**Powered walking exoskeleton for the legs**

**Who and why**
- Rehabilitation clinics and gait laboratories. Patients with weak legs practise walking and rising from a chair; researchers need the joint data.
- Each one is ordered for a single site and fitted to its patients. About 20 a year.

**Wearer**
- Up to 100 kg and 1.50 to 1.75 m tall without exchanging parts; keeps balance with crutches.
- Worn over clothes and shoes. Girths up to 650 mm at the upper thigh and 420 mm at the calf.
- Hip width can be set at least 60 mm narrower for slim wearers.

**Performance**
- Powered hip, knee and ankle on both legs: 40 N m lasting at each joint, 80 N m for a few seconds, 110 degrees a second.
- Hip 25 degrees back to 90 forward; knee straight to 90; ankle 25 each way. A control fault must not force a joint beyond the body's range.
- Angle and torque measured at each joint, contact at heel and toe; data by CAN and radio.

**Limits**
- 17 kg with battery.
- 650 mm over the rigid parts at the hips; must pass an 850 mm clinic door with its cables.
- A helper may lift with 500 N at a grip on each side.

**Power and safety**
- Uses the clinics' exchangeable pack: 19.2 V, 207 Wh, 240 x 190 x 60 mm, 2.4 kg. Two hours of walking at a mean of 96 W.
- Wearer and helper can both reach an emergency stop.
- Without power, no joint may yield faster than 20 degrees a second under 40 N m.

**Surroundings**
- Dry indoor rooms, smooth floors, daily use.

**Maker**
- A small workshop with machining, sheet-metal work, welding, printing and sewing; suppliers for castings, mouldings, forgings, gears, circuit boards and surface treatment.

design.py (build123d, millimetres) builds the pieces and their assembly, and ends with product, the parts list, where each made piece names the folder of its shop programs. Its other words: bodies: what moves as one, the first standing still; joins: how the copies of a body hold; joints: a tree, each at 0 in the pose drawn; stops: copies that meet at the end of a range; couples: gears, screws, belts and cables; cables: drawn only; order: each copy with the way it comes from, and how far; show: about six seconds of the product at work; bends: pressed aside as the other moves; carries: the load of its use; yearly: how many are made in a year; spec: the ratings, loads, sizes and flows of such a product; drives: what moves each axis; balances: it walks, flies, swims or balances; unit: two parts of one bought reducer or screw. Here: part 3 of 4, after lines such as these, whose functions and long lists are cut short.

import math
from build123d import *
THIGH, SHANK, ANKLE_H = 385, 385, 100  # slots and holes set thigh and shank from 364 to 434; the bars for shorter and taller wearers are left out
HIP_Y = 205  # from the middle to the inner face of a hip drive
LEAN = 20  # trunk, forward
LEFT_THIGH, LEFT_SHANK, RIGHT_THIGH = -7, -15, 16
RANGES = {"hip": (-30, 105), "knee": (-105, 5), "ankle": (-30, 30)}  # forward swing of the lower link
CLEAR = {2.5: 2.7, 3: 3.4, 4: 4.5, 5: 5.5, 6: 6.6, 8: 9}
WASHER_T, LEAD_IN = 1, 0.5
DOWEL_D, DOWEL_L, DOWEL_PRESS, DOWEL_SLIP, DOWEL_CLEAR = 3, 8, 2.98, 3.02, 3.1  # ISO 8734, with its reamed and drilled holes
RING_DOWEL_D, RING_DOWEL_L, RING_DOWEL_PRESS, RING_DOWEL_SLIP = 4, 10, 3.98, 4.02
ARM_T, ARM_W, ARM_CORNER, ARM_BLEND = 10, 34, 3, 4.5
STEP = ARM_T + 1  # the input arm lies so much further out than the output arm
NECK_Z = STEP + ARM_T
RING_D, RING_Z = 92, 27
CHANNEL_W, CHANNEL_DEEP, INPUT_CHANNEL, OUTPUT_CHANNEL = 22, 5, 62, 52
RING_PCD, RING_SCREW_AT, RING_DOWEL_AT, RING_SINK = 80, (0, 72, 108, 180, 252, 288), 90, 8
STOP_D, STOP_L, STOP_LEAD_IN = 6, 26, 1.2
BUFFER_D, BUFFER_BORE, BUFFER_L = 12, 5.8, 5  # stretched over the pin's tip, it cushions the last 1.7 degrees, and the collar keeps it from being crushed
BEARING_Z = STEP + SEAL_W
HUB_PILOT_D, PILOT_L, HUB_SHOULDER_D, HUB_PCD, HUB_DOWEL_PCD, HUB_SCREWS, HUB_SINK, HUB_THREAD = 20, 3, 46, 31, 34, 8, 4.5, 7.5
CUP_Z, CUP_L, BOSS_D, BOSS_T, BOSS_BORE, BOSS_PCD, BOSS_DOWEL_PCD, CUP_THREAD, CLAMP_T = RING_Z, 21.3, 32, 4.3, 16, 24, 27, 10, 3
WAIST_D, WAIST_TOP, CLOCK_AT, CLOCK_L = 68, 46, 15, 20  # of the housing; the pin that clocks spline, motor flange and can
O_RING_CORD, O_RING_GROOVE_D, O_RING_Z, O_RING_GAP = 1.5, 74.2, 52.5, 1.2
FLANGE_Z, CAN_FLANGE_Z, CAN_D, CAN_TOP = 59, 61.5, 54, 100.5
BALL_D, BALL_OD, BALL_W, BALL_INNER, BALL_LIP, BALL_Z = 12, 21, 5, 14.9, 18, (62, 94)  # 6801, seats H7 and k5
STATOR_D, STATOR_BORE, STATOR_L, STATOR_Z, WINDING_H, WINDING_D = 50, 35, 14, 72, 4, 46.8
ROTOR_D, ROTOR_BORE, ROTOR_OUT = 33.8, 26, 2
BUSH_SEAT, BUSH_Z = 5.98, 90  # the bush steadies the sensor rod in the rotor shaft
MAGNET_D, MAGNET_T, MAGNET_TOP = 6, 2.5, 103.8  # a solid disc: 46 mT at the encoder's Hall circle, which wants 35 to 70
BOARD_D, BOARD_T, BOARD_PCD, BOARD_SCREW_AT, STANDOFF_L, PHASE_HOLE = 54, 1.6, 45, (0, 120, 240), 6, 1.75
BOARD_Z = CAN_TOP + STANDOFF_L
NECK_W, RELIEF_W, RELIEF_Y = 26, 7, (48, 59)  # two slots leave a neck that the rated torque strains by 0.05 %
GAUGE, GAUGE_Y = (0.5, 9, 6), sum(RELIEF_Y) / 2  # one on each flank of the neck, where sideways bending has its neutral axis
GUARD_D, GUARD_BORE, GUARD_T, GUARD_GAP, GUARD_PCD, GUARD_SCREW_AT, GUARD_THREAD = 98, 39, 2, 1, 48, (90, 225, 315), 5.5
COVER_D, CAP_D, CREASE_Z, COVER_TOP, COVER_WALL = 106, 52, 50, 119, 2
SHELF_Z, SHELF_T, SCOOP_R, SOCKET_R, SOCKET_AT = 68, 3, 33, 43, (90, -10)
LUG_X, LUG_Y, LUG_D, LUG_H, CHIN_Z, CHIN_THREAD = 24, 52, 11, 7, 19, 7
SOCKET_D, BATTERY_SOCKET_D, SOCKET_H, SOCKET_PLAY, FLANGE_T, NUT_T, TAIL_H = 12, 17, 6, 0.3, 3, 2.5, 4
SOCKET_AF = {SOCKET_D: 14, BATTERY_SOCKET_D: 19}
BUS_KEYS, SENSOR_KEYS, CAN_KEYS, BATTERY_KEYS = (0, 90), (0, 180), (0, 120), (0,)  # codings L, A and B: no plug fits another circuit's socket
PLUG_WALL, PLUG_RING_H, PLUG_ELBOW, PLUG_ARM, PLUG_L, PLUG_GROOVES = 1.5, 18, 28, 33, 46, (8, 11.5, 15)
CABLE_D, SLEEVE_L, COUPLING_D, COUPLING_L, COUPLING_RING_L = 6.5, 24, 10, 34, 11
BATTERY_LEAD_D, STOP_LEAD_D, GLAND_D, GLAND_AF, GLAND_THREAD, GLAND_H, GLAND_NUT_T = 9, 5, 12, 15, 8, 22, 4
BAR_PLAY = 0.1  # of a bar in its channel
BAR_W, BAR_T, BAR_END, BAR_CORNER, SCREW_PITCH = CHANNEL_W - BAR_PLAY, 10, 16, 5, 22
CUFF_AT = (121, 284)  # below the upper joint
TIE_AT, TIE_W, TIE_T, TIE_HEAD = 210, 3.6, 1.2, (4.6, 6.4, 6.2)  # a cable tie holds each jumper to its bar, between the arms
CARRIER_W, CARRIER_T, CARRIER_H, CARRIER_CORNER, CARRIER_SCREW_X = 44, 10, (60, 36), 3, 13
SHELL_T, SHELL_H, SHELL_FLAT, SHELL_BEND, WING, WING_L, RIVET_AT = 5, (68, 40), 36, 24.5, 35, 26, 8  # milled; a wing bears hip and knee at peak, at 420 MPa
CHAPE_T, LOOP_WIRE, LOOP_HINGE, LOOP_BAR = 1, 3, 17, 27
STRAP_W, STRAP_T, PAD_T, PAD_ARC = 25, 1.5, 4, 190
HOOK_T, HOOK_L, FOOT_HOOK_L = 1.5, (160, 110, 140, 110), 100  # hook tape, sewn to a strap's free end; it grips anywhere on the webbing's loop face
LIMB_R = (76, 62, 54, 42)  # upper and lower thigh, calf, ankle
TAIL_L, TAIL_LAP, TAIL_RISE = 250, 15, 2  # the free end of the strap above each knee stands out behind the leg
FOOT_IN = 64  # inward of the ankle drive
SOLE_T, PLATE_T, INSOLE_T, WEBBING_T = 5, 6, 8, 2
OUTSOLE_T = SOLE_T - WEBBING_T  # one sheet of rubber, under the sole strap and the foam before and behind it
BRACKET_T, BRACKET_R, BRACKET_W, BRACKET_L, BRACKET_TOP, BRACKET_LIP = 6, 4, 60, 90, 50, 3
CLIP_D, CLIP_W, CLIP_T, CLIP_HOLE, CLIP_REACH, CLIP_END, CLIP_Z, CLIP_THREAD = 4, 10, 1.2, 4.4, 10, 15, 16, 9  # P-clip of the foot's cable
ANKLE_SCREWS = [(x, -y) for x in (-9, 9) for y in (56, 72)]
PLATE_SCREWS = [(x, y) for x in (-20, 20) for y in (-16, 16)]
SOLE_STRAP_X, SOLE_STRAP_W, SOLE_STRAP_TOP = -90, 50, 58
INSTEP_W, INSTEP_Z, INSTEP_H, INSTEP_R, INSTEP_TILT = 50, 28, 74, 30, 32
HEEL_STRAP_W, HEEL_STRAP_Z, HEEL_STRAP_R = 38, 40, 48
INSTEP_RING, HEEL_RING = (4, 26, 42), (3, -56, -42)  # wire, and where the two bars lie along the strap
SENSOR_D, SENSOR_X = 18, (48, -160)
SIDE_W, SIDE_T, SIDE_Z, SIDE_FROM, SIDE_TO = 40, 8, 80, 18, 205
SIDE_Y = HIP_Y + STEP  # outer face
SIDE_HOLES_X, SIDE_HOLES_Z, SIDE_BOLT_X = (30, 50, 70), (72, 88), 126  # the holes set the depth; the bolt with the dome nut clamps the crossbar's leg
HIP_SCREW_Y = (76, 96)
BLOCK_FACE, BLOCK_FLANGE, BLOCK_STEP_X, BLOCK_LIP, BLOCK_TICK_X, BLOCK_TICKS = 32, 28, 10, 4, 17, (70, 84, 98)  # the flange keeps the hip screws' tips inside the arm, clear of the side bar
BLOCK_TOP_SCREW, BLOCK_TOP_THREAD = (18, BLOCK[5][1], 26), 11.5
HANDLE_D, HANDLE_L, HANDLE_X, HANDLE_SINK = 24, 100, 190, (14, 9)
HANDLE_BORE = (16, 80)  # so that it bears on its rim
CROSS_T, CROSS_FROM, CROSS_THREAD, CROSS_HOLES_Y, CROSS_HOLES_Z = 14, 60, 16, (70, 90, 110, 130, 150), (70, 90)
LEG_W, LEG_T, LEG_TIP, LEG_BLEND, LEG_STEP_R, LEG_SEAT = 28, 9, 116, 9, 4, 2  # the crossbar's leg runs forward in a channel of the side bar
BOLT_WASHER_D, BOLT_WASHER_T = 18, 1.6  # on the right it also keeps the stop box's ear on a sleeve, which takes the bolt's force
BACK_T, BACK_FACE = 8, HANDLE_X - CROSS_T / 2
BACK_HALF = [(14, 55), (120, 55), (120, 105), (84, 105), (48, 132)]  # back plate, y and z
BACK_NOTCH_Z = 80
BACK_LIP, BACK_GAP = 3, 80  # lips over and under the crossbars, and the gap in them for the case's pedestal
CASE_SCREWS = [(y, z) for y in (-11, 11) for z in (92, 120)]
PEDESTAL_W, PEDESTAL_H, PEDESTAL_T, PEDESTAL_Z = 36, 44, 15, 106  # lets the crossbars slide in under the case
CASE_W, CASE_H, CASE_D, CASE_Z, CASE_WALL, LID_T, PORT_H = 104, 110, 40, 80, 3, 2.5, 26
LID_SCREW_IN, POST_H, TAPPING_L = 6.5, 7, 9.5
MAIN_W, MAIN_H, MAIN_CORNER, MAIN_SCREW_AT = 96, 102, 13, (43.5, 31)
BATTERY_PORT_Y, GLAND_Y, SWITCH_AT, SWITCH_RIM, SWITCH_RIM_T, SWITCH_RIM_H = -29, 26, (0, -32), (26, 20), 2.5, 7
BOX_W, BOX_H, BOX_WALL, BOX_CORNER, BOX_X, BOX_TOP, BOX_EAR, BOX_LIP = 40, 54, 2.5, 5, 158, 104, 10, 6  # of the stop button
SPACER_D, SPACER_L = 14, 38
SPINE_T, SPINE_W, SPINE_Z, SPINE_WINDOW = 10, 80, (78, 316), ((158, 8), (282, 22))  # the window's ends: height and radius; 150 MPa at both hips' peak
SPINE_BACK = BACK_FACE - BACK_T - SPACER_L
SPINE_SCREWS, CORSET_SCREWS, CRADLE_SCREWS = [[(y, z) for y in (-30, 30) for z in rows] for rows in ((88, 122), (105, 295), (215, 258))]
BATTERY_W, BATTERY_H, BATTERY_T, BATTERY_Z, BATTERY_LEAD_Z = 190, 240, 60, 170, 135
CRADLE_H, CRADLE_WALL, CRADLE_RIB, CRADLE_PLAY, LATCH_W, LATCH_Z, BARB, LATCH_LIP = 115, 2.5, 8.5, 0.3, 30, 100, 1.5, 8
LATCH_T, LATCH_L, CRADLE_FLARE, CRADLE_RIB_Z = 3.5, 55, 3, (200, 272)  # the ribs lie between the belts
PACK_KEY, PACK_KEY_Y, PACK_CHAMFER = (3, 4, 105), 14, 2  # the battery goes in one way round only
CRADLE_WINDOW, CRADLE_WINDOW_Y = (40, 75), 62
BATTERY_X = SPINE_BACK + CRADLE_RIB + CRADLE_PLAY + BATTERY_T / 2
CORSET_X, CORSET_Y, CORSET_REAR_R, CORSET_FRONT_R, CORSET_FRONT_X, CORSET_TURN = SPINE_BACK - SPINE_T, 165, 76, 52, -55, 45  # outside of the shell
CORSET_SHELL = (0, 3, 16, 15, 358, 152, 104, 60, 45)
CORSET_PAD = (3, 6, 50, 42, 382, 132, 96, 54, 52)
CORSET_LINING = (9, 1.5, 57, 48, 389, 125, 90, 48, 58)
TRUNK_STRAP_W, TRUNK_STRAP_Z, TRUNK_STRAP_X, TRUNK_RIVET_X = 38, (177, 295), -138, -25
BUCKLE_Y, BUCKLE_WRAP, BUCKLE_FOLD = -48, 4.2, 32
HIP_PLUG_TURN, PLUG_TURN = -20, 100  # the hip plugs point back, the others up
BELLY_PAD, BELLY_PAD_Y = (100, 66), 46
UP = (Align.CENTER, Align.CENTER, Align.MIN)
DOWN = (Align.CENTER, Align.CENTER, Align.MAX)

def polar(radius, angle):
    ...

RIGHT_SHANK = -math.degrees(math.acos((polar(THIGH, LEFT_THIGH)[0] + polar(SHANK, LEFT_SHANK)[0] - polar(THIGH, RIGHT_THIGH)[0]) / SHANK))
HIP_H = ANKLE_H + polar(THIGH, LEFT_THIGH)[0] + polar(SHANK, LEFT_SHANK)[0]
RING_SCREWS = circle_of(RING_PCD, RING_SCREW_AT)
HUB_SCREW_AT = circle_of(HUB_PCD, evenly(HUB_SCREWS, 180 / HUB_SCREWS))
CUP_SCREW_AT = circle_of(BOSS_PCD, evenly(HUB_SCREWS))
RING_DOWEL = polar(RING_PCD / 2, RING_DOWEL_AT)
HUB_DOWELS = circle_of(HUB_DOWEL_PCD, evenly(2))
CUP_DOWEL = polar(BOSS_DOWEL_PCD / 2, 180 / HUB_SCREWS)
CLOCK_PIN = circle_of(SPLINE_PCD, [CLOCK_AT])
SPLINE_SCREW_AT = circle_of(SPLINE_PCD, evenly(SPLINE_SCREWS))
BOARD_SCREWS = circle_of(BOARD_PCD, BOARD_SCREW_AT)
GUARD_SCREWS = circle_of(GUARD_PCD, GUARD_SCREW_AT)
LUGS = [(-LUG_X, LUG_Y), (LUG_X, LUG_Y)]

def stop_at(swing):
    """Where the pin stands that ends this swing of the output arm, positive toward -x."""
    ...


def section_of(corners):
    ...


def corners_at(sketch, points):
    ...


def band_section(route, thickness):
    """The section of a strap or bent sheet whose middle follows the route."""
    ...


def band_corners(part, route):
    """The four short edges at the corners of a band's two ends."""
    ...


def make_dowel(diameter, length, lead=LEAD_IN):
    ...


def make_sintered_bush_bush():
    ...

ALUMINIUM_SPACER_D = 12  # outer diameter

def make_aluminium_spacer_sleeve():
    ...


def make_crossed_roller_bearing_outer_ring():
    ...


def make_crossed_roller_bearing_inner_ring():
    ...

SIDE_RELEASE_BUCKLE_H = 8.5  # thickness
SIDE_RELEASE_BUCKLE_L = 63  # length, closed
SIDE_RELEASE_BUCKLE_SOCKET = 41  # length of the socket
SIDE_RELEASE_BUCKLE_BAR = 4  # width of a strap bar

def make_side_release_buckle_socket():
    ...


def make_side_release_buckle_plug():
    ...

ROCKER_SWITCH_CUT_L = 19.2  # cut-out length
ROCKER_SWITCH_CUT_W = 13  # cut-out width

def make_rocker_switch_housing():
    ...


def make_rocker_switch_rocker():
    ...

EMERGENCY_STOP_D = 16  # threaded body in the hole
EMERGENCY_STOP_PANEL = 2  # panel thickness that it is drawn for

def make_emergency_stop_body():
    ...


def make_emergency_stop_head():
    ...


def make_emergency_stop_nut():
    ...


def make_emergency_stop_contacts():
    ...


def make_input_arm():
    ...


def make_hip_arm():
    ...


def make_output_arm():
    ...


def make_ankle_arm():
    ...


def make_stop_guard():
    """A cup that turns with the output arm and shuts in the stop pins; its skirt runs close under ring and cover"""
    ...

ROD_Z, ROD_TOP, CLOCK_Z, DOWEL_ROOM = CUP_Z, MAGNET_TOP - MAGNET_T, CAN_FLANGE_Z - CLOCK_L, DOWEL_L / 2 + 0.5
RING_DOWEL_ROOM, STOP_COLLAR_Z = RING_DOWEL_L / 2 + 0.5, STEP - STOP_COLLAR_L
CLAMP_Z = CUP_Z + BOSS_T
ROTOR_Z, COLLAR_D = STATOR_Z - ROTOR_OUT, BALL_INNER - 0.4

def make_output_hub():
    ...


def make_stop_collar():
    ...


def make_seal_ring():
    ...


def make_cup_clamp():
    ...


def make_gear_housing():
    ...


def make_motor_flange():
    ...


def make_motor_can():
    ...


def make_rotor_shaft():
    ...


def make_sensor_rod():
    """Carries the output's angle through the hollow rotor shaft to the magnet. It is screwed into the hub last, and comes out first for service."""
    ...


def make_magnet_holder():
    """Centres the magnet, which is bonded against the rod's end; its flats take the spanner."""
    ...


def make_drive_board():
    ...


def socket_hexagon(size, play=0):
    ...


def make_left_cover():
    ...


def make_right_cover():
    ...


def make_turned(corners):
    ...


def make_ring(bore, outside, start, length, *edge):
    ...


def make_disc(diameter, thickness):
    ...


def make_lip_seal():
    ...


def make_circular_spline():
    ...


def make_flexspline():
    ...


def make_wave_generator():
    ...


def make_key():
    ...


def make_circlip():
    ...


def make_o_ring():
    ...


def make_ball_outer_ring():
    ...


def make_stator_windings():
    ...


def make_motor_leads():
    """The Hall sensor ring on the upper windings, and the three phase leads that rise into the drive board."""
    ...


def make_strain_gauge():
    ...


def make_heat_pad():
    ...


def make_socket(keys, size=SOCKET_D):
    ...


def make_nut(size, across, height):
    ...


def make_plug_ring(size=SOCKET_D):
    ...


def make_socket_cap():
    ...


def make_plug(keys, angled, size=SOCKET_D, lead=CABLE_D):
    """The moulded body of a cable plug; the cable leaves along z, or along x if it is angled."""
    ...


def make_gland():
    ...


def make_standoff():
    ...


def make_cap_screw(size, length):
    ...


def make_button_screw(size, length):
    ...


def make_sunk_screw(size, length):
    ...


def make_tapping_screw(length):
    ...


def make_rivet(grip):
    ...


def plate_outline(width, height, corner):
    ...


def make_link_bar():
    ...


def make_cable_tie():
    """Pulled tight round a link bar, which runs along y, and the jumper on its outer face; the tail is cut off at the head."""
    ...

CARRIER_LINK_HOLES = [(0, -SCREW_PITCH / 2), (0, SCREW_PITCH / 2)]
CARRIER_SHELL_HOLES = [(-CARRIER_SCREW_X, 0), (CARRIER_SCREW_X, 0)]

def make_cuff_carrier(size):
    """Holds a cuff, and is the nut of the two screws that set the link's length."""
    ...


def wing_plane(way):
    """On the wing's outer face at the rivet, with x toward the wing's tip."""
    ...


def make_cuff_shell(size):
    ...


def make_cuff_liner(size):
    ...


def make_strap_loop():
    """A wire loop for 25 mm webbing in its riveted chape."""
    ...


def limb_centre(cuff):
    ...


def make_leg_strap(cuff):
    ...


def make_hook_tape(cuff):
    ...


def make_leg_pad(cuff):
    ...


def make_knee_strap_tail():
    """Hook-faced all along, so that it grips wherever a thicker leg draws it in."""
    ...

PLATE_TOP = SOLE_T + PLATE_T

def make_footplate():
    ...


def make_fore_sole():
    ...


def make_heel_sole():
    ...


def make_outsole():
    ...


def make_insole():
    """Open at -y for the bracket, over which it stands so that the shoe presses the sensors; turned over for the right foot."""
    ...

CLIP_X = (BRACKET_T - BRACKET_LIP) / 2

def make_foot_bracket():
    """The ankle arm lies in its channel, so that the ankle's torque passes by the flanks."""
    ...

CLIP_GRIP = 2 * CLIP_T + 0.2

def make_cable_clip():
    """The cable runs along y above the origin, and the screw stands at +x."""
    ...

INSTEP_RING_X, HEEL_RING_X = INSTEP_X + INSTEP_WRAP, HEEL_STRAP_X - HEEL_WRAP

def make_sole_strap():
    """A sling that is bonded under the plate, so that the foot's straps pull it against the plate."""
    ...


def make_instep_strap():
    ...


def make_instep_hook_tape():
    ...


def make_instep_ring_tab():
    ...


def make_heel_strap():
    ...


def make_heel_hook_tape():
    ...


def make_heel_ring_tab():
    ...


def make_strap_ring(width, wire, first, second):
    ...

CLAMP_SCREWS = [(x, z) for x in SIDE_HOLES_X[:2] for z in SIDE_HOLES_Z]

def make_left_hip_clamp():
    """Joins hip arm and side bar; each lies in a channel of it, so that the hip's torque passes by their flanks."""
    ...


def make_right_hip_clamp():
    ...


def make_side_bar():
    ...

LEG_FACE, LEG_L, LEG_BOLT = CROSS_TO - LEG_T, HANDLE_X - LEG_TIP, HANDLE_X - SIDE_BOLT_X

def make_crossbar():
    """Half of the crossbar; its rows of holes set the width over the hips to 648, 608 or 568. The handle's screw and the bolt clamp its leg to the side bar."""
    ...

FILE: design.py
BACK_SCREWS = [(way * y, z) for way in (-1, 1) for y in CROSS_HOLES_Y[:3] for z in CROSS_HOLES_Z]
BACK_LIP_TOP = BACK_HALF[2][1]


def back_outline():
    half = [(BACK_HALF[0][0] - 4, BACK_NOTCH_Z)] + BACK_HALF
    with BuildSketch() as outline:
        Polygon(*half, *[(-y, z) for y, z in reversed(half)], align=None)
        for corner, radius in zip(half, (8, 4, 4, 4, 20, 30)):
            fillet(corners_at(outline, [corner, (-corner[0], corner[1])]), radius)
    return outline.sketch


def make_back_plate():
    """The crossbars slide in a channel of its back, whose lips take a leg's moment."""
    with BuildPart() as plate:
        extrude(back_outline(), amount=BACK_T + BACK_LIP)
        with BuildSketch(Plane.XY.offset(BACK_T)):
            with Locations((0, SIDE_Z)):
                Rectangle(2 * HIP_Y, SIDE_W + BAR_PLAY)
                Rectangle(BACK_GAP, 2 * SIDE_W)
            with Locations((0, BACK_LIP_TOP)):
                Rectangle(2 * HIP_Y, SIDE_W, align=(Align.CENTER, Align.MIN))
        extrude(amount=BACK_LIP, mode=Mode.SUBTRACT)
        with Locations(BACK_SCREWS):
            Hole(CLEAR[5] / 2)
        with Locations(CASE_SCREWS):
            Hole(4 / 2)
        with Locations(SPINE_SCREWS):
            Hole(6 / 2)
    return plate.part


HANDLE = [(HANDLE_BORE[0], 0), (HANDLE_D, 0, LEAD_IN), (HANDLE_D, HANDLE_L, 2), (HANDLE_SINK[0], HANDLE_L, LEAD_IN), (HANDLE_SINK[0], HANDLE_L - HANDLE_SINK[1]), (CLEAR[8], HANDLE_L - HANDLE_SINK[1]),
          (CLEAR[8], HANDLE_BORE[1] + 1.3), HANDLE_BORE]


def make_handle():
    with BuildPart() as handle:
        revolve(section_of(HANDLE), axis=Axis.Z)
    return handle.part


SPACER = [(CLEAR[6], 0), (SPACER_D, 0, LEAD_IN), (SPACER_D, SPACER_L, LEAD_IN), (CLEAR[6], SPACER_L)]


def make_spine_spacer():
    with BuildPart() as spacer:
        revolve(section_of(SPACER), axis=Axis.Z)
    return spacer.part


def make_spine():
    """Takes both hips' torque from the back plate to the trunk: its face pushes, and the belts that pass behind it pull. It carries the battery"""
    with BuildPart() as spine:
        extrude(Pos(0, sum(SPINE_Z) / 2) * plate_outline(SPINE_W, SPINE_Z[1] - SPINE_Z[0], 6), amount=SPINE_T)
        with BuildSketch():
            (low, narrow), (high, wide) = SPINE_WINDOW
            taper = math.degrees(math.asin((wide - narrow) / (high - low)))
            flank = [Vector(0, z) + Vector(polar(radius, -taper)) for z, radius in SPINE_WINDOW]
            with BuildLine():
                Line(*flank)
                ThreePointArc(flank[1], (0, high + wide), (-flank[1].X, flank[1].Y))
                Line(*[(-p.X, p.Y) for p in flank])
                ThreePointArc(flank[0], (0, low - narrow), (-flank[0].X, flank[0].Y))
            make_face()
        extrude(amount=SPINE_T, mode=Mode.SUBTRACT)
        for places, hole in ((SPINE_SCREWS, CLEAR[6]), (CRADLE_SCREWS, CLEAR[5]), (CORSET_SCREWS, 5)):
            with Locations(places):
                Hole(hole / 2)
    return spine.part


# ================================================================ Corset
def corset_flank(inward, flap):
    """The right half of a route that lies so far inside the shell's outside, from the back to the tip of its front flap."""
    front = Vector(CORSET_FRONT_X, CORSET_Y - CORSET_FRONT_R)
    tip = front + Vector(polar(CORSET_FRONT_R - inward, 90 + CORSET_TURN)) + Vector(polar(flap, 180 + CORSET_TURN))
    return [(CORSET_X - CORSET_REAR_R, CORSET_Y - CORSET_REAR_R, CORSET_REAR_R - inward), (front.X, front.Y, CORSET_FRONT_R - inward), (tip.X, tip.Y, 0)]


def corset_route(layer):
    flank = corset_flank(layer[0] + layer[1] / 2, layer[2])
    return [(x, -y, r) for x, y, r in reversed(flank)] + flank


HEAD_HOLE, CORSET_WASHER_D = 12, 15  # round the heads of the screws in the spine


def make_corset_layer(layer, screw_hole, rivet_hole=0):
    _, thickness, _, corner, top, front, rear, tab, tab_half = layer
    route, flank_end = corset_route(layer), CORSET_X - CORSET_REAR_R - 8
    with BuildPart() as corset:
        extrude(Pos(Z=tab) * band_section(route, thickness), amount=top - tab, dir=(0, 0, 1))
        with BuildSketch(Plane.XZ):  # rises toward the front, clear of the thighs
            Polygon((-2 * CORSET_X, 0), (flank_end, 0), (flank_end, rear), (CORSET_FRONT_X + 8, front), (-2 * CORSET_X, front), align=None)
        extrude(amount=2 * CORSET_Y, both=True, mode=Mode.SUBTRACT)
        with BuildSketch(Plane.YZ):  # leaves the tab that is screwed to the spine
            for way in (-1, 1):
                Polygon(*[(way * tab_half, tab), (way * 2 * CORSET_Y, tab), (way * 2 * CORSET_Y, rear), (way * (tab_half + 20), rear)][::way], align=None)
        extrude(amount=2 * CORSET_X, mode=Mode.SUBTRACT)
        fillet(band_corners(corset.part, route), corner)
        for places, hole in ((CORSET_SCREWS, screw_hole), (SPINE_SCREWS + CRADLE_SCREWS, HEAD_HOLE)):
            with Locations([Plane((CORSET_X, y, z), z_dir=(1, 0, 0)) for y, z in places]):
                Hole(hole / 2, 20)
        if rivet_hole:
            with Locations([Plane((TRUNK_RIVET_X, 0, z), z_dir=(0, 1, 0)) for z in TRUNK_STRAP_Z]):
                Hole(rivet_hole / 2)
    return corset.part


def make_corset_shell():
    return make_corset_layer(CORSET_SHELL, CLEAR[5], 4.1)


def make_corset_pad():
    return make_corset_layer(CORSET_PAD, CORSET_WASHER_D + 2, 9)


def make_corset_lining():
    return make_corset_layer(CORSET_LINING, HEAD_HOLE)


BUCKLE_X = TRUNK_STRAP_X - BUCKLE_WRAP
BUCKLE_END = BUCKLE_Y + SIDE_RELEASE_BUCKLE_SOCKET
BUCKLE_BARS = {-1: BUCKLE_END - SIDE_RELEASE_BUCKLE_L + SIDE_RELEASE_BUCKLE_BAR / 2, 1: BUCKLE_END - SIDE_RELEASE_BUCKLE_BAR / 2}


def belt_half(side):
    """From behind the spine, round the shell's flank, over the flap and across the front, to a fold round the buckle's bar."""
    back, front, tip = corset_flank(-WEBBING_T / 2, 0)
    radius = 15
    flap = (tip[0] - TRUNK_STRAP_X - radius * (1 - polar(1, CORSET_TURN)[1])) / polar(1, CORSET_TURN)[0]
    corner = Vector(corset_flank(-WEBBING_T / 2, flap)[2][:2]) + Vector(polar(radius, CORSET_TURN - 90))
    bar, folded = side * BUCKLE_BARS[side], TRUNK_STRAP_X - WEBBING_T - 0.1
    return [(SPINE_BACK - radius, SPINE_W / 2, radius + WEBBING_T / 2), back, front, (corner.X, corner.Y, radius), (BUCKLE_X, bar, -BUCKLE_WRAP),
            (folded - BUCKLE_WRAP, bar + 10, BUCKLE_WRAP), (folded, bar + BUCKLE_FOLD, 0)]


BELT_ROUTE = [(x, -y, r) for x, y, r in reversed(belt_half(-1))] + belt_half(1)


def make_trunk_belt():
    """One length of webbing round trunk and spine; the rivets only keep it at its height."""
    with BuildPart() as belt:
        extrude(band_section(BELT_ROUTE, WEBBING_T), amount=TRUNK_STRAP_W / 2, both=True)
        fillet(band_corners(belt.part, BELT_ROUTE), 4)
        with Locations(Plane((TRUNK_RIVET_X, 0, 0), z_dir=(0, 1, 0))):
            Hole(4.1 / 2, 2 * CORSET_Y)
    return belt.part


def make_belly_pad():
    with BuildPart() as pad:
        extrude(plate_outline(*BELLY_PAD, BELLY_PAD[1] / 2 - 3), amount=PAD_T)
    return pad.part


# ================================================================ Controller and battery
# The case's x runs across the back, its y up, its z back from the plate.
LID_SCREWS = [(x * (CASE_W / 2 - LID_SCREW_IN), y * (CASE_H / 2 - LID_SCREW_IN)) for x in (-1, 1) for y in (-1, 1)]
MAIN_SCREWS = [(x * MAIN_SCREW_AT[0], y * MAIN_SCREW_AT[1]) for x in (-1, 1) for y in (-1, 1)]
MAIN_Z = CASE_WALL + POST_H


def wall_plane(way, along, proud=0):
    """On the outside of the case's wall that faces this way."""
    x, y = way
    return Plane((x * (CASE_W / 2 + proud) + abs(y) * along, y * (CASE_H / 2 + proud) + abs(x) * along, PORT_H), x_dir=(abs(y), abs(x), 0), z_dir=(x, y, 0))


PORT_BOSS = FLANGE_T + TAIL_H  # keeps a socket's tail out of the main board's way in
PORTS = [wall_plane(way, along, PORT_BOSS) for way, along in (((-1, 0), 0), ((1, 0), 0), ((0, 1), BATTERY_PORT_Y), ((0, -1), 0))]  # left and right leg, battery, outside bus
PORT_SIZES = (SOCKET_D, SOCKET_D, BATTERY_SOCKET_D, SOCKET_D)
GLAND_PORT = wall_plane((0, -1), GLAND_Y)
SWITCH_HOLE, TAPPING_HOLE = (ROCKER_SWITCH_CUT_L + 0.2, ROCKER_SWITCH_CUT_W), 2.3


def make_controller_case():
    with BuildPart() as case:
        extrude(plate_outline(CASE_W, CASE_H, LID_SCREW_IN), amount=CASE_D)
        extrude(Pos(Z=CASE_WALL) * plate_outline(CASE_W - 2 * CASE_WALL, CASE_H - 2 * CASE_WALL, LID_SCREW_IN - CASE_WALL), amount=CASE_D, mode=Mode.SUBTRACT)
        extrude(Pos(0, PEDESTAL_Z - CASE_Z) * plate_outline(PEDESTAL_W, PEDESTAL_H, 5), amount=-PEDESTAL_T)
        with Locations(LID_SCREWS):
            Cylinder(4.5, CASE_D, align=UP)
        with Locations(MAIN_SCREWS):
            Cylinder(3.5, MAIN_Z, align=UP)
        with Locations([(x, y, CASE_D) for x, y in LID_SCREWS]):
            Hole(TAPPING_HOLE / 2, 9)
        with Locations([(x, y, MAIN_Z) for x, y in MAIN_SCREWS]):
            Hole(TAPPING_HOLE / 2, 8.5)
        with Locations([(y, z - CASE_Z, CASE_WALL) for y, z in CASE_SCREWS]):
            CounterBoreHole(CLEAR[4] / 2, 8.5 / 2, PEDESTAL_T)
        for port, size in zip(PORTS, PORT_SIZES):
            with Locations(port):
                Cylinder(SOCKET_AF[size] / 2 + CASE_WALL + LEAD_IN, PORT_BOSS, align=DOWN)
                Hole((size + SOCKET_PLAY) / 2, CASE_WALL)
            extrude(port * Pos(Z=-CASE_WALL) * socket_hexagon(size, SOCKET_PLAY), amount=-PORT_BOSS, mode=Mode.SUBTRACT)
        with Locations(GLAND_PORT):
            Hole((GLAND_D + SOCKET_PLAY) / 2, CASE_WALL)
    return case.part


def make_controller_lid():
    with BuildPart() as lid:
        extrude(plate_outline(CASE_W, CASE_H, LID_SCREW_IN), amount=LID_T)
        fillet(lid.edges().group_by(Axis.Z)[-1], 1.5)
        with Locations(LID_SCREWS):
            Hole(CLEAR[3] / 2)
        with Locations(SWITCH_AT):
            Box(*SWITCH_HOLE, 3 * LID_T, mode=Mode.SUBTRACT)
        with BuildSketch(Plane.XY.offset(LID_T)):  # stands above the rocker, so that a wall or a chair's back can't press it
            with Locations(SWITCH_AT):
                RectangleRounded(*[size + 2 * SWITCH_RIM_T for size in SWITCH_RIM], 2 * SWITCH_RIM_T)
                RectangleRounded(*SWITCH_RIM, SWITCH_RIM_T, mode=Mode.SUBTRACT)
        extrude(amount=SWITCH_RIM_H)
    return lid.part


def make_main_board():
    with BuildPart() as board:
        with BuildSketch():
            Rectangle(MAIN_W, MAIN_H)
            chamfer(vertices(), MAIN_CORNER)
            fillet(vertices(), 3)
        extrude(amount=BOARD_T)
        with Locations(MAIN_SCREWS):
            Hole(3.2 / 2)
    return board.part


# The stop box's z runs up the button from the panel, its y outward to the side bar.
BOX_SCREWS = [(way * (BOX_W / 2 - BOX_CORNER), -way * (BOX_W / 2 - BOX_CORNER)) for way in (-1, 1)]
BOX_BOLT = Plane((SIDE_BOLT_X - BOX_X, BOX_W / 2 - BOX_EAR, SIDE_Z - BOX_TOP), z_dir=(0, -1, 0))


def make_stop_box():
    """Carries the stop button, head up, inside the right side bar, where the wearer's hand and a helper's palm find it"""
    ear = BOX_X - SIDE_BOLT_X + BOX_EAR
    with BuildPart() as box:
        extrude(plate_outline(BOX_W, BOX_W, BOX_CORNER), amount=-BOX_H)
        with Locations((0, BOX_W / 2 - BOX_EAR, 0)):  # the ear, whose lips lie over and under the crossbar's leg
            Box(ear, BOX_EAR + BOX_LIP, 2 * (BOX_TOP - SIDE_Z), align=(Align.MAX, Align.MIN, Align.MAX))
        with Locations((0, BOX_W / 2, SIDE_Z - BOX_TOP)):
            Box(2 * ear, BOX_LIP, LEG_W + SOCKET_PLAY, align=(Align.CENTER, Align.MIN, Align.CENTER), mode=Mode.SUBTRACT)
        extrude(Pos(Z=-EMERGENCY_STOP_PANEL) * plate_outline(BOX_W - 2 * BOX_WALL, BOX_W - 2 * BOX_WALL, BOX_CORNER - BOX_WALL), amount=-BOX_H, mode=Mode.SUBTRACT)
        with Locations(BOX_SCREWS):
            Cylinder(3.5, BOX_H, align=DOWN)
        with Locations([(x, y, -BOX_H) for x, y in BOX_SCREWS]):
            Hole(TAPPING_HOLE / 2, 9)
        Hole(EMERGENCY_STOP_D / 2 + 0.1)
        with Locations(BOX_BOLT):
            Hole((ALUMINIUM_SPACER_D + SOCKET_PLAY) / 2, BOX_EAR)
    return box.part


def make_stop_box_lid():
    with BuildPart() as lid:
        extrude(plate_outline(BOX_W, BOX_W, BOX_CORNER), amount=LID_T)
        Hole((GLAND_D + SOCKET_PLAY) / 2)
        with Locations(BOX_SCREWS):
            Hole(CLEAR[3] / 2)
    return lid.part

def make_battery():
    """The pack stands on z = 0, with a keyway in front, a recess for the cradle's catch behind and its lead on the right"""
    with BuildPart() as battery:
        extrude(plate_outline(BATTERY_T, BATTERY_W, 8), amount=BATTERY_H)
        fillet(battery.edges().group_by(Axis.Z)[-1], 6)
        chamfer(battery.edges().group_by(Axis.Z)[0], PACK_CHAMFER)
        with Locations((-BATTERY_T / 2, PACK_KEY_Y, 0)):
            Box(2 * PACK_KEY[0], PACK_KEY[1] + 2, PACK_KEY[2] + 2, align=UP, mode=Mode.SUBTRACT)
        with Locations((BATTERY_T / 2, 0, LATCH_Z)):
            Box(4, LATCH_W + 2, 10, align=UP, mode=Mode.SUBTRACT)
        with Locations(Plane((0, BATTERY_W / 2, BATTERY_LEAD_Z), z_dir=(0, 1, 0))):
            Cone(8, 6, 14, align=UP)
    return battery.part


def make_battery_cradle():
    """A keyed pocket with a flared mouth, whose sprung tongue catches the battery"""
    room = (BATTERY_T + 2 * CRADLE_PLAY, BATTERY_W + 2 * CRADLE_PLAY)
    back, front, mouth = room[0] / 2, -room[0] / 2 - CRADLE_RIB, CRADLE_H + 2 * CRADLE_FLARE

    def section(z, wider):
        return Pos(Z=z) * plate_outline(room[0] + 2 * wider, room[1] + 2 * wider, 8 + wider)

    with BuildPart() as cradle:
        extrude(section(-CRADLE_WALL, CRADLE_WALL), amount=CRADLE_H + CRADLE_WALL)
        loft([section(CRADLE_H, CRADLE_WALL), section(mouth, CRADLE_WALL + CRADLE_FLARE)], ruled=True)
        with Locations([(front, y, CRADLE_RIB_Z[0] - BATTERY_Z) for y, _ in CRADLE_SCREWS[::2]]):
            Box(CRADLE_RIB, 16, CRADLE_RIB_Z[1] - CRADLE_RIB_Z[0], align=(Align.MIN, Align.CENTER, Align.MIN))
        extrude(section(0, 0), amount=CRADLE_H, mode=Mode.SUBTRACT)
        loft([section(CRADLE_H, 0), section(mouth, CRADLE_FLARE)], ruled=True, mode=Mode.SUBTRACT)
        with BuildSketch(Plane.XZ.offset(-PACK_KEY_Y)):
            deep, _, high = PACK_KEY
            Polygon((-back, 0), (deep - back, 0), (deep - back, high - deep), (-back, high), align=None)
        extrude(amount=PACK_KEY[1] / 2, both=True)
        with BuildSketch(Plane.YZ):  # windows that cool the pack
            with Locations([(way * CRADLE_WINDOW_Y, CRADLE_H / 2) for way in (-1, 1)]):
                RectangleRounded(*CRADLE_WINDOW, 8)
        extrude(amount=BATTERY_T, both=True, mode=Mode.SUBTRACT)
        with Locations((back, 0, CRADLE_H - LATCH_L)):
            Box(BATTERY_T / 2, LATCH_W + 4, CRADLE_H, align=UP, mode=Mode.SUBTRACT)
        with BuildSketch(Plane.XZ):  # the tongue; a finger pulls its lip back with 7 N to free the battery
            with Locations((back, CRADLE_H)):
                Polygon((0, 0), (0, -LATCH_L - LATCH_LIP), (CRADLE_WALL, -LATCH_L - LATCH_LIP), (LATCH_T, -LATCH_L), (LATCH_T, 0),
                        (LATCH_T + LATCH_LIP, 1.5 * LATCH_LIP), (LATCH_LIP, 1.5 * LATCH_LIP), align=None)
            Polygon((back, LATCH_Z + 0.6), (back, LATCH_Z + 8), (back - CRADLE_PLAY - BARB, LATCH_Z + 2), (back - CRADLE_PLAY - BARB, LATCH_Z + 0.6), align=None)
        extrude(amount=LATCH_W / 2, both=True)
        with Locations([Plane((front, y, z - BATTERY_Z), z_dir=(-1, 0, 0)) for y, z in CRADLE_SCREWS]):
            Hole(6 / 2, CRADLE_RIB)
    return cradle.part


def make_dome_nut():
    with BuildPart() as nut:
        add(make_nut(6, 10, 4.8))
        with Locations((0, 0, 4.8)):
            Cylinder(4.75, 2.45, align=UP)
        with Locations((0, 0, 7.25)):
            Sphere(4.75, arc_size1=0, align=UP)
        Hole(6 / 2, 8)
    return nut.part


# ================================================================ Places
SIDES = {-1: "left", 1: "right"}
FLIP = Rot(180, 0, 0)
PELVIS = Pos(0, 0, HIP_H) * Rot(0, -LEAN, 0)
ANGLES = {-1: (-LEAN, LEFT_THIGH, LEFT_SHANK, 0), 1: (-LEAN, RIGHT_THIGH, RIGHT_SHANK, 0)}  # pelvis, thigh, shank, foot


class Drive:
    """One of the six joints: where its fixed and its turning side lie, and the bodies that they belong to."""

    def __init__(self, side, level):
        self.side, self.level, self.hand = side, level, -side
        self.number = level + 3 * (side > 0)
        self.kind = list(RANGES)[level]
        self.name = f"{SIDES[side]} {self.kind}"
        self.upper, self.lower = ["pelvis", *[f"{SIDES[side]} {link}" for link in ("thigh", "shank", "foot")]][level:level + 2]
        self.centre = Vector(0, side * (HIP_Y - STEP * level), HIP_H)
        for length, angle in list(zip((THIGH, SHANK), ANGLES[side][1:]))[:level]:
            down, forward = polar(length, angle)
            self.centre -= Vector(forward, 0, down)
        above, below = ANGLES[side][level:level + 2]
        self.swing = below - above
        self.range = [round(end - self.swing, 2) for end in RANGES[self.kind]]
        self.fixed, self.turning = [Location(Plane(self.centre, x_dir=(-side * polar(1, a)[0], 0, side * polar(1, a)[1]), z_dir=(0, side, 0))) for a in (above, below)]
        turn = HIP_PLUG_TURN if level == 0 else PLUG_TURN
        self.inlet, self.outlet = [self.fixed * Pos(*self.round(SOCKET_R, a, SHELF_Z)) * Rot(0, 0, 90 + self.hand * (turn - 90)) for a in SOCKET_AT]
        self.sleeves = [self.inlet * Pos(PLUG_ARM + 10, 0, PLUG_ELBOW) * Rot(0, 90, 0) if level == 0 else self.fixed * self.aimed((9, 97, 103), (7, 4, 4))]
        self.sleeves += [self.fixed * self.aimed((43, -9, 123), (2, -3, 9))] * (level < 2)
        self.coupling = self.turning * self.aimed((19, -118, 26), (-1, -9, -1))

    def aimed(self, point, way):
        """A place along a cable, from a point and a direction as on the left leg."""
        return Location(Plane((self.hand * point[0], *point[1:]), z_dir=(self.hand * way[0], *way[1:])))

    def round(self, radius, angle, z):
        x, y = polar(radius, angle)
        return self.hand * x, y, z


DRIVES = [Drive(side, level) for side in SIDES for level in range(3)]
HIPS, ANKLES = DRIVES[::3], DRIVES[2::3]
LINKS = [d for d in DRIVES if d.level < 2]  # the drive above each thigh and shank
CUFFS = [(d, size, d.turning * Pos(0, -CUFF_AT[size], CHANNEL_DEEP - BAR_T - CARRIER_T) * Rot(-90, 0, 0)) for d in LINKS for size in (0, 1)]
TIES = [d.turning * Pos(0, -TIE_AT, CHANNEL_DEEP - BAR_T / 2) * Rot(0, 0, 90 + 90 * d.side) for d in LINKS]  # heads to the rear
FEET = [Pos(d.centre.X, d.centre.Y - d.side * FOOT_IN, 0) for d in ANKLES]
TAIL_ROOTS = [(at * Pos(Y=limb_centre(1) + LIMB_R[1] + PAD_T + 2 * STRAP_T + HOOK_T)).position for _, _, at in CUFFS[1::4]]
CLIPS = [foot * Location(Plane((BRACKET_W / 2, d.side * (FOOT_IN - CLIP_X), CLIP_Z), x_dir=(0, 0, 1), z_dir=(1, 0, 0))) for d, foot in zip(ANKLES, FEET)]
ACROSS = Location(Plane.YZ)


def flank(side, y, x=0, z=0):
    """On a side of the pelvis, facing outward."""
    return PELVIS * Location(Plane((x, side * y, z), x_dir=(1, 0, 0), z_dir=(0, side, 0)))


def rear(x, y=0, z=0):
    """Across the pelvis, facing back."""
    return PELVIS * Pos(x, y, z) * ACROSS


CASE = rear(BACK_FACE + PEDESTAL_T, 0, CASE_Z)
CASE_PORTS = [CASE * Location(port) for port in PORTS]
STOP_BOX = PELVIS * Pos(BOX_X, LEG_FACE - BOX_W / 2, BOX_TOP)
BOX_LID = STOP_BOX * Pos(Z=-BOX_H) * FLIP
GLANDS = [(CASE * Location(GLAND_PORT), CASE_WALL), (BOX_LID * Pos(Z=LID_T), LID_T)]  # each with its wall
BATTERY = PELVIS * Pos(BATTERY_X, 0, BATTERY_Z)
BUS_INLETS, BUS_OUTLETS, SENSOR_PORTS = [d.inlet for d in DRIVES], [d.outlet for d in LINKS] + CASE_PORTS[:2], [d.outlet for d in ANKLES]
BATTERY_PORT, CAN_PORT = CASE_PORTS[2:]
SMALL_PORTS = BUS_INLETS + BUS_OUTLETS + SENSOR_PORTS + [CAN_PORT]
INSTEPS = [foot * Pos(SOLE_STRAP_X, 0, INSTEP_Z) * ACROSS * Rot(-INSTEP_TILT, 0, 0) * Rot(0, 90 - 90 * side, 0) for side, foot in zip(SIDES, FEET)]
HEELS = [foot * Pos(Z=HEEL_STRAP_Z) * Rot(0, 0, -90) * Rot(0, 90 + 90 * side, 0) for side, foot in zip(SIDES, FEET)]
BUCKLES = [PELVIS * Location(Plane((BUCKLE_X + SIDE_RELEASE_BUCKLE_H / 2, BUCKLE_Y, z), x_dir=(0, -1, 0), z_dir=(-1, 0, 0))) for z in TRUNK_STRAP_Z]


def fixed(piece, z=0, spots=((0, 0),), turn=Location(), drives=DRIVES):
    return [d.fixed * Pos(x, y, z) * turn * piece for d in drives for x, y in spots]


def turning(piece, z=0, spots=((0, 0),), turn=Location(), drives=DRIVES):
    return [d.turning * Pos(x, y, z) * turn * piece for d in drives for x, y in spots]


def on_cuffs(piece, size=None, level=None, places=(Location(),)):
    return [at * place * piece for d, s, at in CUFFS if size in (None, s) and level in (None, d.level) for place in places]


def on_straps(piece, cuff):
    """A leg strap is turned over on the right, so that both are drawn through the front loop."""
    return [at * Rot(0, 90 + 90 * d.side, 0) * piece for d, _, at in CUFFS[cuff::4]]


def on_feet(piece, *places):
    return [foot * place * piece for foot in FEET for place in places]


def at_each(piece, places):
    return [place * piece for place in places]


if __name__ == "__main__":
    m5x16, m5_washer = make_cap_screw(5, 16), make_ring(5.3, 10, 0, WASHER_T)
    m5x16_button, tapping_screw, plug_ring = make_button_screw(5, 16), make_tapping_screw(TAPPING_L), make_plug_ring()
    m5x12_button, m4x10_button, insole, foot_bracket = make_button_screw(5, 12), make_button_screw(4, 10), make_insole(), make_foot_bracket()
    stop_pin, dowel = make_dowel(STOP_D, STOP_L, STOP_LEAD_IN), make_dowel(DOWEL_D, DOWEL_L)
    stops = [d.fixed * Pos(*stop_at(d.hand * swing)) for d in DRIVES for swing in RANGES[d.kind]]
    link_screws = [(0, -at - y) for at in CUFF_AT for _, y in CARRIER_LINK_HOLES]
    wings = [Location(wing_plane(way)) for way in (-1, 1)]
    motor_bearings = [d.fixed * Pos(Z=z) for d in DRIVES for z in BALL_Z]
    bolt_seats = [flank(-1, LEG_FACE, SIDE_BOLT_X, SIDE_Z) * FLIP, STOP_BOX * Location(BOX_BOLT)]
    assembly = Compound(children=[
        rear(BACK_FACE - BACK_T) * make_back_plate(),  # Back plate-1
        *at_each(make_crossbar(), [PELVIS * Location(Plane((HANDLE_X, 0, SIDE_Z), x_dir=(0, s, 0), z_dir=(0, 0, s))) for s in SIDES]),  # Crossbar
        *at_each(m5x16_button, [rear(BACK_FACE - BACK_T, y, z) * FLIP for y, z in BACK_SCREWS]),  # Back plate screw
        *at_each(make_side_bar(), [flank(s, SIDE_Y - SIDE_T, 0, SIDE_Z) for s in SIDES]),  # Side bar
        *at_each(make_handle(), [flank(s, SIDE_Y, HANDLE_X, SIDE_Z) for s in SIDES]),  # Handle
        *at_each(make_cap_screw(8, 110), [flank(s, SIDE_Y + HANDLE_L - HANDLE_SINK[1], HANDLE_X, SIDE_Z) for s in SIDES]),  # Handle screw
        HIPS[0].fixed * make_left_hip_clamp(),  # Left hip clamp-1
        HIPS[1].fixed * make_right_hip_clamp(),  # Right hip clamp-1
        *at_each(m5_washer, [flank(s, HIP_Y + BLOCK_FACE, x, z) for s in SIDES for x, z in CLAMP_SCREWS]),  # Clamp washer
        *at_each(make_cap_screw(5, 30), [flank(s, HIP_Y + BLOCK_FACE + WASHER_T, x, z) for s in SIDES for x, z in CLAMP_SCREWS]),  # Clamp screw
        *fixed(m5x16, BLOCK_FLANGE, [(0, y) for y in HIP_SCREW_Y], drives=HIPS),  # Hip screw
        *[d.fixed * Pos(d.hand * BLOCK_TOP_SCREW[0], *BLOCK_TOP_SCREW[1:]) * Rot(-90, 0, 0) * m4x10_button for d in HIPS],  # Clamp top screw
        bolt_seats[0] * Pos(Z=BOLT_WASHER_T) * make_cap_screw(6, 25),  # Side bar bolt-1
        bolt_seats[1] * Pos(Z=BOLT_WASHER_T) * make_cap_screw(6, 35),  # Stop box bolt-1
        bolt_seats[1] * FLIP * make_aluminium_spacer_sleeve(),  # Stop box sleeve-1
        *at_each(make_ring(6.4, BOLT_WASHER_D, 0, BOLT_WASHER_T), bolt_seats),  # Bolt washer
        *at_each(make_ring(6.4, 12, 0, BOLT_WASHER_T), [flank(s, SIDE_Y, SIDE_BOLT_X, SIDE_Z) for s in SIDES]),  # Side bar washer
        *at_each(make_dome_nut(), [flank(s, SIDE_Y + BOLT_WASHER_T, SIDE_BOLT_X, SIDE_Z) for s in SIDES]),  # Dome nut
        *at_each(make_spine_spacer(), [rear(SPINE_BACK, y, z) for y, z in SPINE_SCREWS]),  # Spine spacer
        rear(CORSET_X) * make_spine(),  # Spine-1
        *at_each(make_button_screw(6, 55), [rear(CORSET_X, y, z) * FLIP for y, z in SPINE_SCREWS]),  # Spine screw
        PELVIS * make_corset_shell(),  # Corset shell-1
        PELVIS * make_corset_pad(),  # Corset pad-1
        PELVIS * make_corset_lining(),  # Corset lining-1
        *at_each(make_ring(5.3, CORSET_WASHER_D, 0, WASHER_T), [rear(CORSET_X - CORSET_SHELL[1], y, z) * FLIP for y, z in CORSET_SCREWS]),  # Corset washer
        *at_each(m5x12_button, [rear(CORSET_X - CORSET_SHELL[1] - WASHER_T, y, z) * FLIP for y, z in CORSET_SCREWS]),  # Corset screw
        *at_each(make_trunk_belt(), [PELVIS * Pos(Z=z) for z in TRUNK_STRAP_Z]),  # Trunk belt
        *at_each(make_rivet(5), [flank(s, CORSET_Y + WEBBING_T, TRUNK_RIVET_X, z) for s in SIDES for z in TRUNK_STRAP_Z]),  # Corset rivet
        *at_each(make_side_release_buckle_socket(), BUCKLES),  # Buckle socket
        *at_each(make_side_release_buckle_plug(), BUCKLES),  # Buckle plug
        *at_each(make_belly_pad(), [rear(TRUNK_STRAP_X + WEBBING_T / 2, BELLY_PAD_Y, z) for z in TRUNK_STRAP_Z]),  # Belly pad
        BATTERY * make_battery_cradle(),  # Battery cradle-1
        *at_each(make_ring(5, 6, -6, 6), [rear(SPINE_BACK, y, z) * FLIP for y, z in CRADLE_SCREWS]),  # Cradle insert
        *at_each(m5x16_button, [rear(CORSET_X, y, z) * FLIP for y, z in CRADLE_SCREWS]),  # Cradle screw
        BATTERY * make_battery(),  # Battery-1
        CASE * make_controller_case(),  # Controller case-1
        *at_each(make_button_screw(4, 12), [rear(BACK_FACE + CASE_WALL, y, z) for y, z in CASE_SCREWS]),  # Case screw
        CASE * Pos(Z=MAIN_Z) * make_main_board(),  # Main board-1
        *at_each(tapping_screw, [CASE * Pos(x, y, MAIN_Z + BOARD_T) for x, y in MAIN_SCREWS]),  # Main board screw
        CASE * Pos(Z=CASE_D) * make_controller_lid(),  # Controller lid-1
        *at_each(tapping_screw, [CASE * Pos(x, y, CASE_D + LID_T) for x, y in LID_SCREWS]),  # Lid screw
        CASE * Pos(*SWITCH_AT, CASE_D + LID_T) * make_rocker_switch_housing(),  # Main switch housing-1
        CASE * Pos(*SWITCH_AT, CASE_D + LID_T) * make_rocker_switch_rocker(),  # Main switch rocker-1
        STOP_BOX * make_stop_box(),  # Stop box-1
        STOP_BOX * Pos(Z=-BOX_H - LID_T) * make_stop_box_lid(),  # Stop box lid-1
        *at_each(tapping_screw, [STOP_BOX * Pos(x, y, -BOX_H - LID_T) * FLIP for x, y in BOX_SCREWS]),  # Stop box screw
        *at_each(make_gland(), [at for at, _ in GLANDS]),  # Cable gland
        *at_each(make_nut(GLAND_D, GLAND_AF, GLAND_NUT_T), [at * Pos(Z=-wall - GLAND_NUT_T) for at, wall in GLANDS]),  # Gland nut
        STOP_BOX * make_emergency_stop_body(),  # Stop button body-1
        STOP_BOX * make_emergency_stop_head(),  # Stop button head-1
        STOP_BOX * make_emergency_stop_nut(),  # Stop button nut-1
        STOP_BOX * make_emergency_stop_contacts(),  # Stop button contacts-1
        *fixed(make_hip_arm(), drives=HIPS),  # Hip arm
        *fixed(make_input_arm(), drives=[d for d in DRIVES if d.level]),  # Input arm
        *fixed(make_strain_gauge(), STEP + ARM_T / 2, [(way * (NECK_W + GAUGE[0]) / 2, GAUGE_Y) for way in (-1, 1)]),  # Strain gauge
        *at_each(stop_pin, [at * Pos(Z=RING_Z) * FLIP for at in stops]),  # Stop pin
        *at_each(make_stop_collar(), [at * Pos(Z=STOP_COLLAR_Z) for at in stops]),  # Stop collar
        *at_each(make_ring(BUFFER_BORE, BUFFER_D, STOP_COLLAR_Z - BUFFER_L, BUFFER_L), stops),  # Stop buffer
        *fixed(make_dowel(RING_DOWEL_D, RING_DOWEL_L), RING_Z - RING_DOWEL_L / 2, [RING_DOWEL]),  # Ring dowel
        *fixed(make_crossed_roller_bearing_outer_ring(), BEARING_Z),  # Output bearing outer ring
        *turning(make_crossed_roller_bearing_inner_ring(), BEARING_Z),  # Output bearing inner ring
        *fixed(make_lip_seal()),  # Lip seal
        *turning(make_output_hub()),  # Output hub
        *turning(dowel, CUP_Z - DOWEL_L / 2, [CUP_DOWEL]),  # Cup dowel
        *turning(make_sensor_rod()),  # Sensor rod
        *turning(make_magnet_holder()),  # Magnet holder
        *turning(make_disc(MAGNET_D, MAGNET_T), ROD_TOP),  # Encoder magnet
        *turning(make_seal_ring()),  # Seal ring
        *turning(make_output_arm(), drives=LINKS),  # Output arm
        *turning(make_ankle_arm(), drives=ANKLES),  # Ankle arm
        *turning(dowel, ARM_T - DOWEL_L / 2, HUB_DOWELS),  # Hub dowel
        *turning(make_cap_screw(4, 12), HUB_SINK, HUB_SCREW_AT, FLIP),  # Hub screw
        *turning(make_stop_guard(), -GUARD_T),  # Stop guard
        *turning(make_button_screw(3, 6), -GUARD_T, GUARD_SCREWS, FLIP),  # Guard screw
        *fixed(make_gear_housing()),  # Gear housing
        *fixed(make_cap_screw(4, 16), STEP + RING_SINK, RING_SCREWS, FLIP),  # Ring screw
        *fixed(make_dowel(DOWEL_D, CLOCK_L), CLOCK_Z, CLOCK_PIN),  # Spline dowel
        *fixed(make_circular_spline()),  # Circular spline
        *turning(make_flexspline()),  # Flexspline
        *fixed(make_wave_generator()),  # Wave generator
        *turning(make_cup_clamp()),  # Cup clamp
        *turning(m5x16, CLAMP_Z + CLAMP_T, CUP_SCREW_AT),  # Cup screw
        *fixed(make_o_ring(), O_RING_Z + O_RING_GAP / 2),  # O-ring
        *fixed(make_motor_flange()),  # Motor flange
        *fixed(make_rotor_shaft()),  # Rotor shaft
        *fixed(make_sintered_bush_bush(), BUSH_Z),  # Rod bush
        *fixed(make_key()),  # Key
        *fixed(make_circlip()),  # Circlip
        *at_each(make_ring(BALL_D, BALL_INNER, 0, BALL_W, 0.3), motor_bearings),  # Motor bearing inner ring
        *at_each(make_ball_outer_ring(), motor_bearings),  # Motor bearing outer ring
        *fixed(make_ring(ROTOR_BORE, ROTOR_D, ROTOR_Z, STATOR_L + 2 * ROTOR_OUT, 0.3)),  # Motor rotor
        *fixed(make_ring(STATOR_BORE, STATOR_D, STATOR_Z, STATOR_L, 0.3)),  # Motor stator
        *fixed(make_stator_windings()),  # Motor windings
        *fixed(make_motor_leads()),  # Motor leads
        *fixed(make_motor_can()),  # Motor can
        *fixed(make_cap_screw(3, 20), CAN_FLANGE_Z, SPLINE_SCREW_AT),  # Spline screw
        *fixed(make_standoff(), CAN_TOP, BOARD_SCREWS),  # Standoff
        *fixed(make_heat_pad()),  # Thermal pad
        *fixed(make_drive_board(), BOARD_Z),  # Drive board
        *fixed(make_cap_screw(2.5, 5), BOARD_Z + BOARD_T, BOARD_SCREWS),  # Board screw
        *fixed(make_left_cover(), drives=DRIVES[:3]),  # Left joint cover
        *fixed(make_right_cover(), drives=DRIVES[3:]),  # Right joint cover
        *at_each(make_button_screw(3, 12), [d.fixed * at for d in DRIVES for at in [Pos(x, y, NECK_Z + LUG_H) for x, y in LUGS] + [Pos(0, LEAD_IN - COVER_D / 2, CHIN_Z) * Rot(90, 0, 0)]]),  # Cover screw
        *at_each(make_socket(BUS_KEYS), BUS_INLETS + BUS_OUTLETS),  # Bus socket
        *at_each(make_socket(SENSOR_KEYS), SENSOR_PORTS),  # Sensor socket
        CAN_PORT * make_socket(CAN_KEYS),  # CAN socket-1
        BATTERY_PORT * make_socket(BATTERY_KEYS, BATTERY_SOCKET_D),  # Battery socket-1
        *at_each(make_nut(SOCKET_D, SOCKET_AF[SOCKET_D], NUT_T), SMALL_PORTS),  # Socket nut
        BATTERY_PORT * make_nut(BATTERY_SOCKET_D, SOCKET_AF[BATTERY_SOCKET_D], NUT_T),  # Battery socket nut-1
        *at_each(make_plug(BUS_KEYS, True), BUS_INLETS),  # Angled plug
        *at_each(plug_ring, BUS_INLETS),  # Angled plug ring
        *at_each(make_plug(BUS_KEYS, False), BUS_OUTLETS),  # Straight plug
        *at_each(plug_ring, BUS_OUTLETS),  # Straight plug ring
        *at_each(make_plug(SENSOR_KEYS, False), SENSOR_PORTS),  # Sensor plug
        *at_each(plug_ring, SENSOR_PORTS),  # Sensor plug ring
        BATTERY_PORT * make_plug(BATTERY_KEYS, True, BATTERY_SOCKET_D, BATTERY_LEAD_D),  # Battery plug-1
        BATTERY_PORT * make_plug_ring(BATTERY_SOCKET_D),  # Battery plug ring-1
        *at_each(make_ring(CABLE_D + 0.3, CABLE_D + 2, 0, SLEEVE_L), [at for d in DRIVES for at in d.sleeves]),  # Cable sleeve
        *at_each(make_turned([(CABLE_D + 0.3, 0), (COUPLING_D - 1.5, 0), (COUPLING_D, COUPLING_L / 2), (COUPLING_D, COUPLING_L), (CABLE_D + 0.3, COUPLING_L)]), [d.coupling for d in LINKS]),  # Cable coupling
        *at_each(make_ring(CABLE_D + 0.3, COUPLING_D, COUPLING_L, COUPLING_RING_L), [d.coupling for d in LINKS]),  # Cable coupling ring
        CAN_PORT * make_socket_cap(),  # Socket cap-1
        *turning(make_link_bar(), CHANNEL_DEEP - BAR_T, [(0, -sum(CUFF_AT) / 2)], drives=LINKS),  # Link bar
        *turning(m5_washer, ARM_T, link_screws, drives=LINKS),  # Link washer
        *turning(make_cap_screw(5, 25), ARM_T + WASHER_T, link_screws, drives=LINKS),  # Link screw
        *at_each(make_cable_tie(), TIES),  # Cable tie
        *on_cuffs(make_cuff_carrier(0), 0, places=[Rot(90, 0, 0)]),  # Tall cuff carrier
        *on_cuffs(make_cuff_carrier(1), 1, places=[Rot(90, 0, 0)]),  # Short cuff carrier
        *on_cuffs(make_cuff_shell(0), 0),  # Tall cuff shell
        *on_cuffs(make_cuff_shell(1), 1),  # Short cuff shell
        *on_cuffs(make_cuff_liner(0), 0),  # Tall cuff liner
        *on_cuffs(make_cuff_liner(1), 1),  # Short cuff liner
        *on_cuffs(make_button_screw(4, 12), places=[Pos(x, SHELL_T, 0) * Rot(-90, 0, 0) for x, _ in CARRIER_SHELL_HOLES]),  # Cuff screw
        *on_cuffs(make_strap_loop(), places=wings),  # Strap loop
        *on_cuffs(make_rivet(SHELL_T + CHAPE_T), places=[wing * Pos(Z=CHAPE_T) for wing in wings]),  # Cuff rivet
        *on_straps(make_leg_strap(0), 0),  # Thigh strap
        *on_straps(make_leg_strap(1), 1),  # Knee strap
        *on_straps(make_leg_strap(2), 2),  # Calf strap
        *on_straps(make_leg_strap(3), 3),  # Ankle strap
        *on_straps(make_hook_tape(0), 0),  # Thigh hook tape
        *on_straps(make_hook_tape(1), 1),  # Knee hook tape
        *on_straps(make_hook_tape(2), 2),  # Calf hook tape
        *on_straps(make_hook_tape(3), 3),  # Ankle hook tape
        *on_cuffs(make_leg_pad(0), 0, 0),  # Thigh pad
        *on_cuffs(make_leg_pad(1), 1, 0),  # Knee pad
        *on_cuffs(make_leg_pad(2), 0, 1),  # Calf pad
        *on_cuffs(make_leg_pad(3), 1, 1),  # Ankle pad
        *at_each(make_knee_strap_tail(), [Pos(root) * Rot(0, -TAIL_RISE, 0) * Rot(90 * side, 0, 0) * Pos(X=TAIL_L / 2 - TAIL_LAP) for side, root in zip(SIDES, TAIL_ROOTS)]),  # Knee strap tail
        *[foot * Pos(0, d.side * FOOT_IN, 0) * Rot(0, 0, -90 * d.side) * foot_bracket for d, foot in zip(ANKLES, FEET)],  # Foot bracket
        *turning(m5x12_button, -BRACKET_T, ANKLE_SCREWS, FLIP, ANKLES),  # Bracket screw
        *at_each(make_cable_clip(), CLIPS),  # Cable clip
        *at_each(m4x10_button, [clip * Pos(CLIP_REACH, 0, CLIP_GRIP) for clip in CLIPS]),  # Clip screw
        *on_feet(make_footplate(), Pos(Z=SOLE_T)),  # Footplate
        *on_feet(make_sunk_screw(5, 12), *[Pos(x, y, SOLE_T) * FLIP for x, y in PLATE_SCREWS]),  # Footplate screw with thread lock

        *on_feet(make_fore_sole(), Pos(Z=OUTSOLE_T)),  # Fore sole
        *on_feet(make_heel_sole(), Pos(Z=OUTSOLE_T)),  # Heel sole
        *on_feet(make_outsole(), Location()),  # Outsole
        *on_feet(make_disc(SENSOR_D, 0.4), *[Pos(x, 0, PLATE_TOP) for x in SENSOR_X]),  # Sole sensor
        *[foot * Pos(Z=PLATE_TOP + INSOLE_T / 2) * turn * insole for foot, turn in zip(FEET, (Location(), FLIP))],  # Insole
        *on_feet(make_sole_strap(), Pos(X=SOLE_STRAP_X) * ACROSS),  # Sole strap
        *at_each(make_instep_strap(), INSTEPS),  # Instep strap
        *at_each(make_instep_hook_tape(), INSTEPS),  # Instep hook tape
        *at_each(make_strap_ring(INSTEP_W, *INSTEP_RING), [at * Pos(X=INSTEP_RING_X) for at in INSTEPS]),  # Instep ring
        *at_each(make_instep_ring_tab(), [at * Pos(INSTEP_RING_X, INSTEP_RING[1]) * Rot(0, 180, 0) for at in INSTEPS]),  # Instep ring tab
        *at_each(make_heel_strap(), HEELS),  # Heel strap
        *at_each(make_heel_hook_tape(), HEELS),  # Heel hook tape
        *at_each(make_strap_ring(HEEL_STRAP_W, *HEEL_RING), [at * Pos(X=HEEL_RING_X) for at in HEELS]),  # Heel ring
        *at_each(make_heel_ring_tab(), [at * Pos(HEEL_RING_X, HEEL_RING[1]) for at in HEELS]),  # Heel ring tab
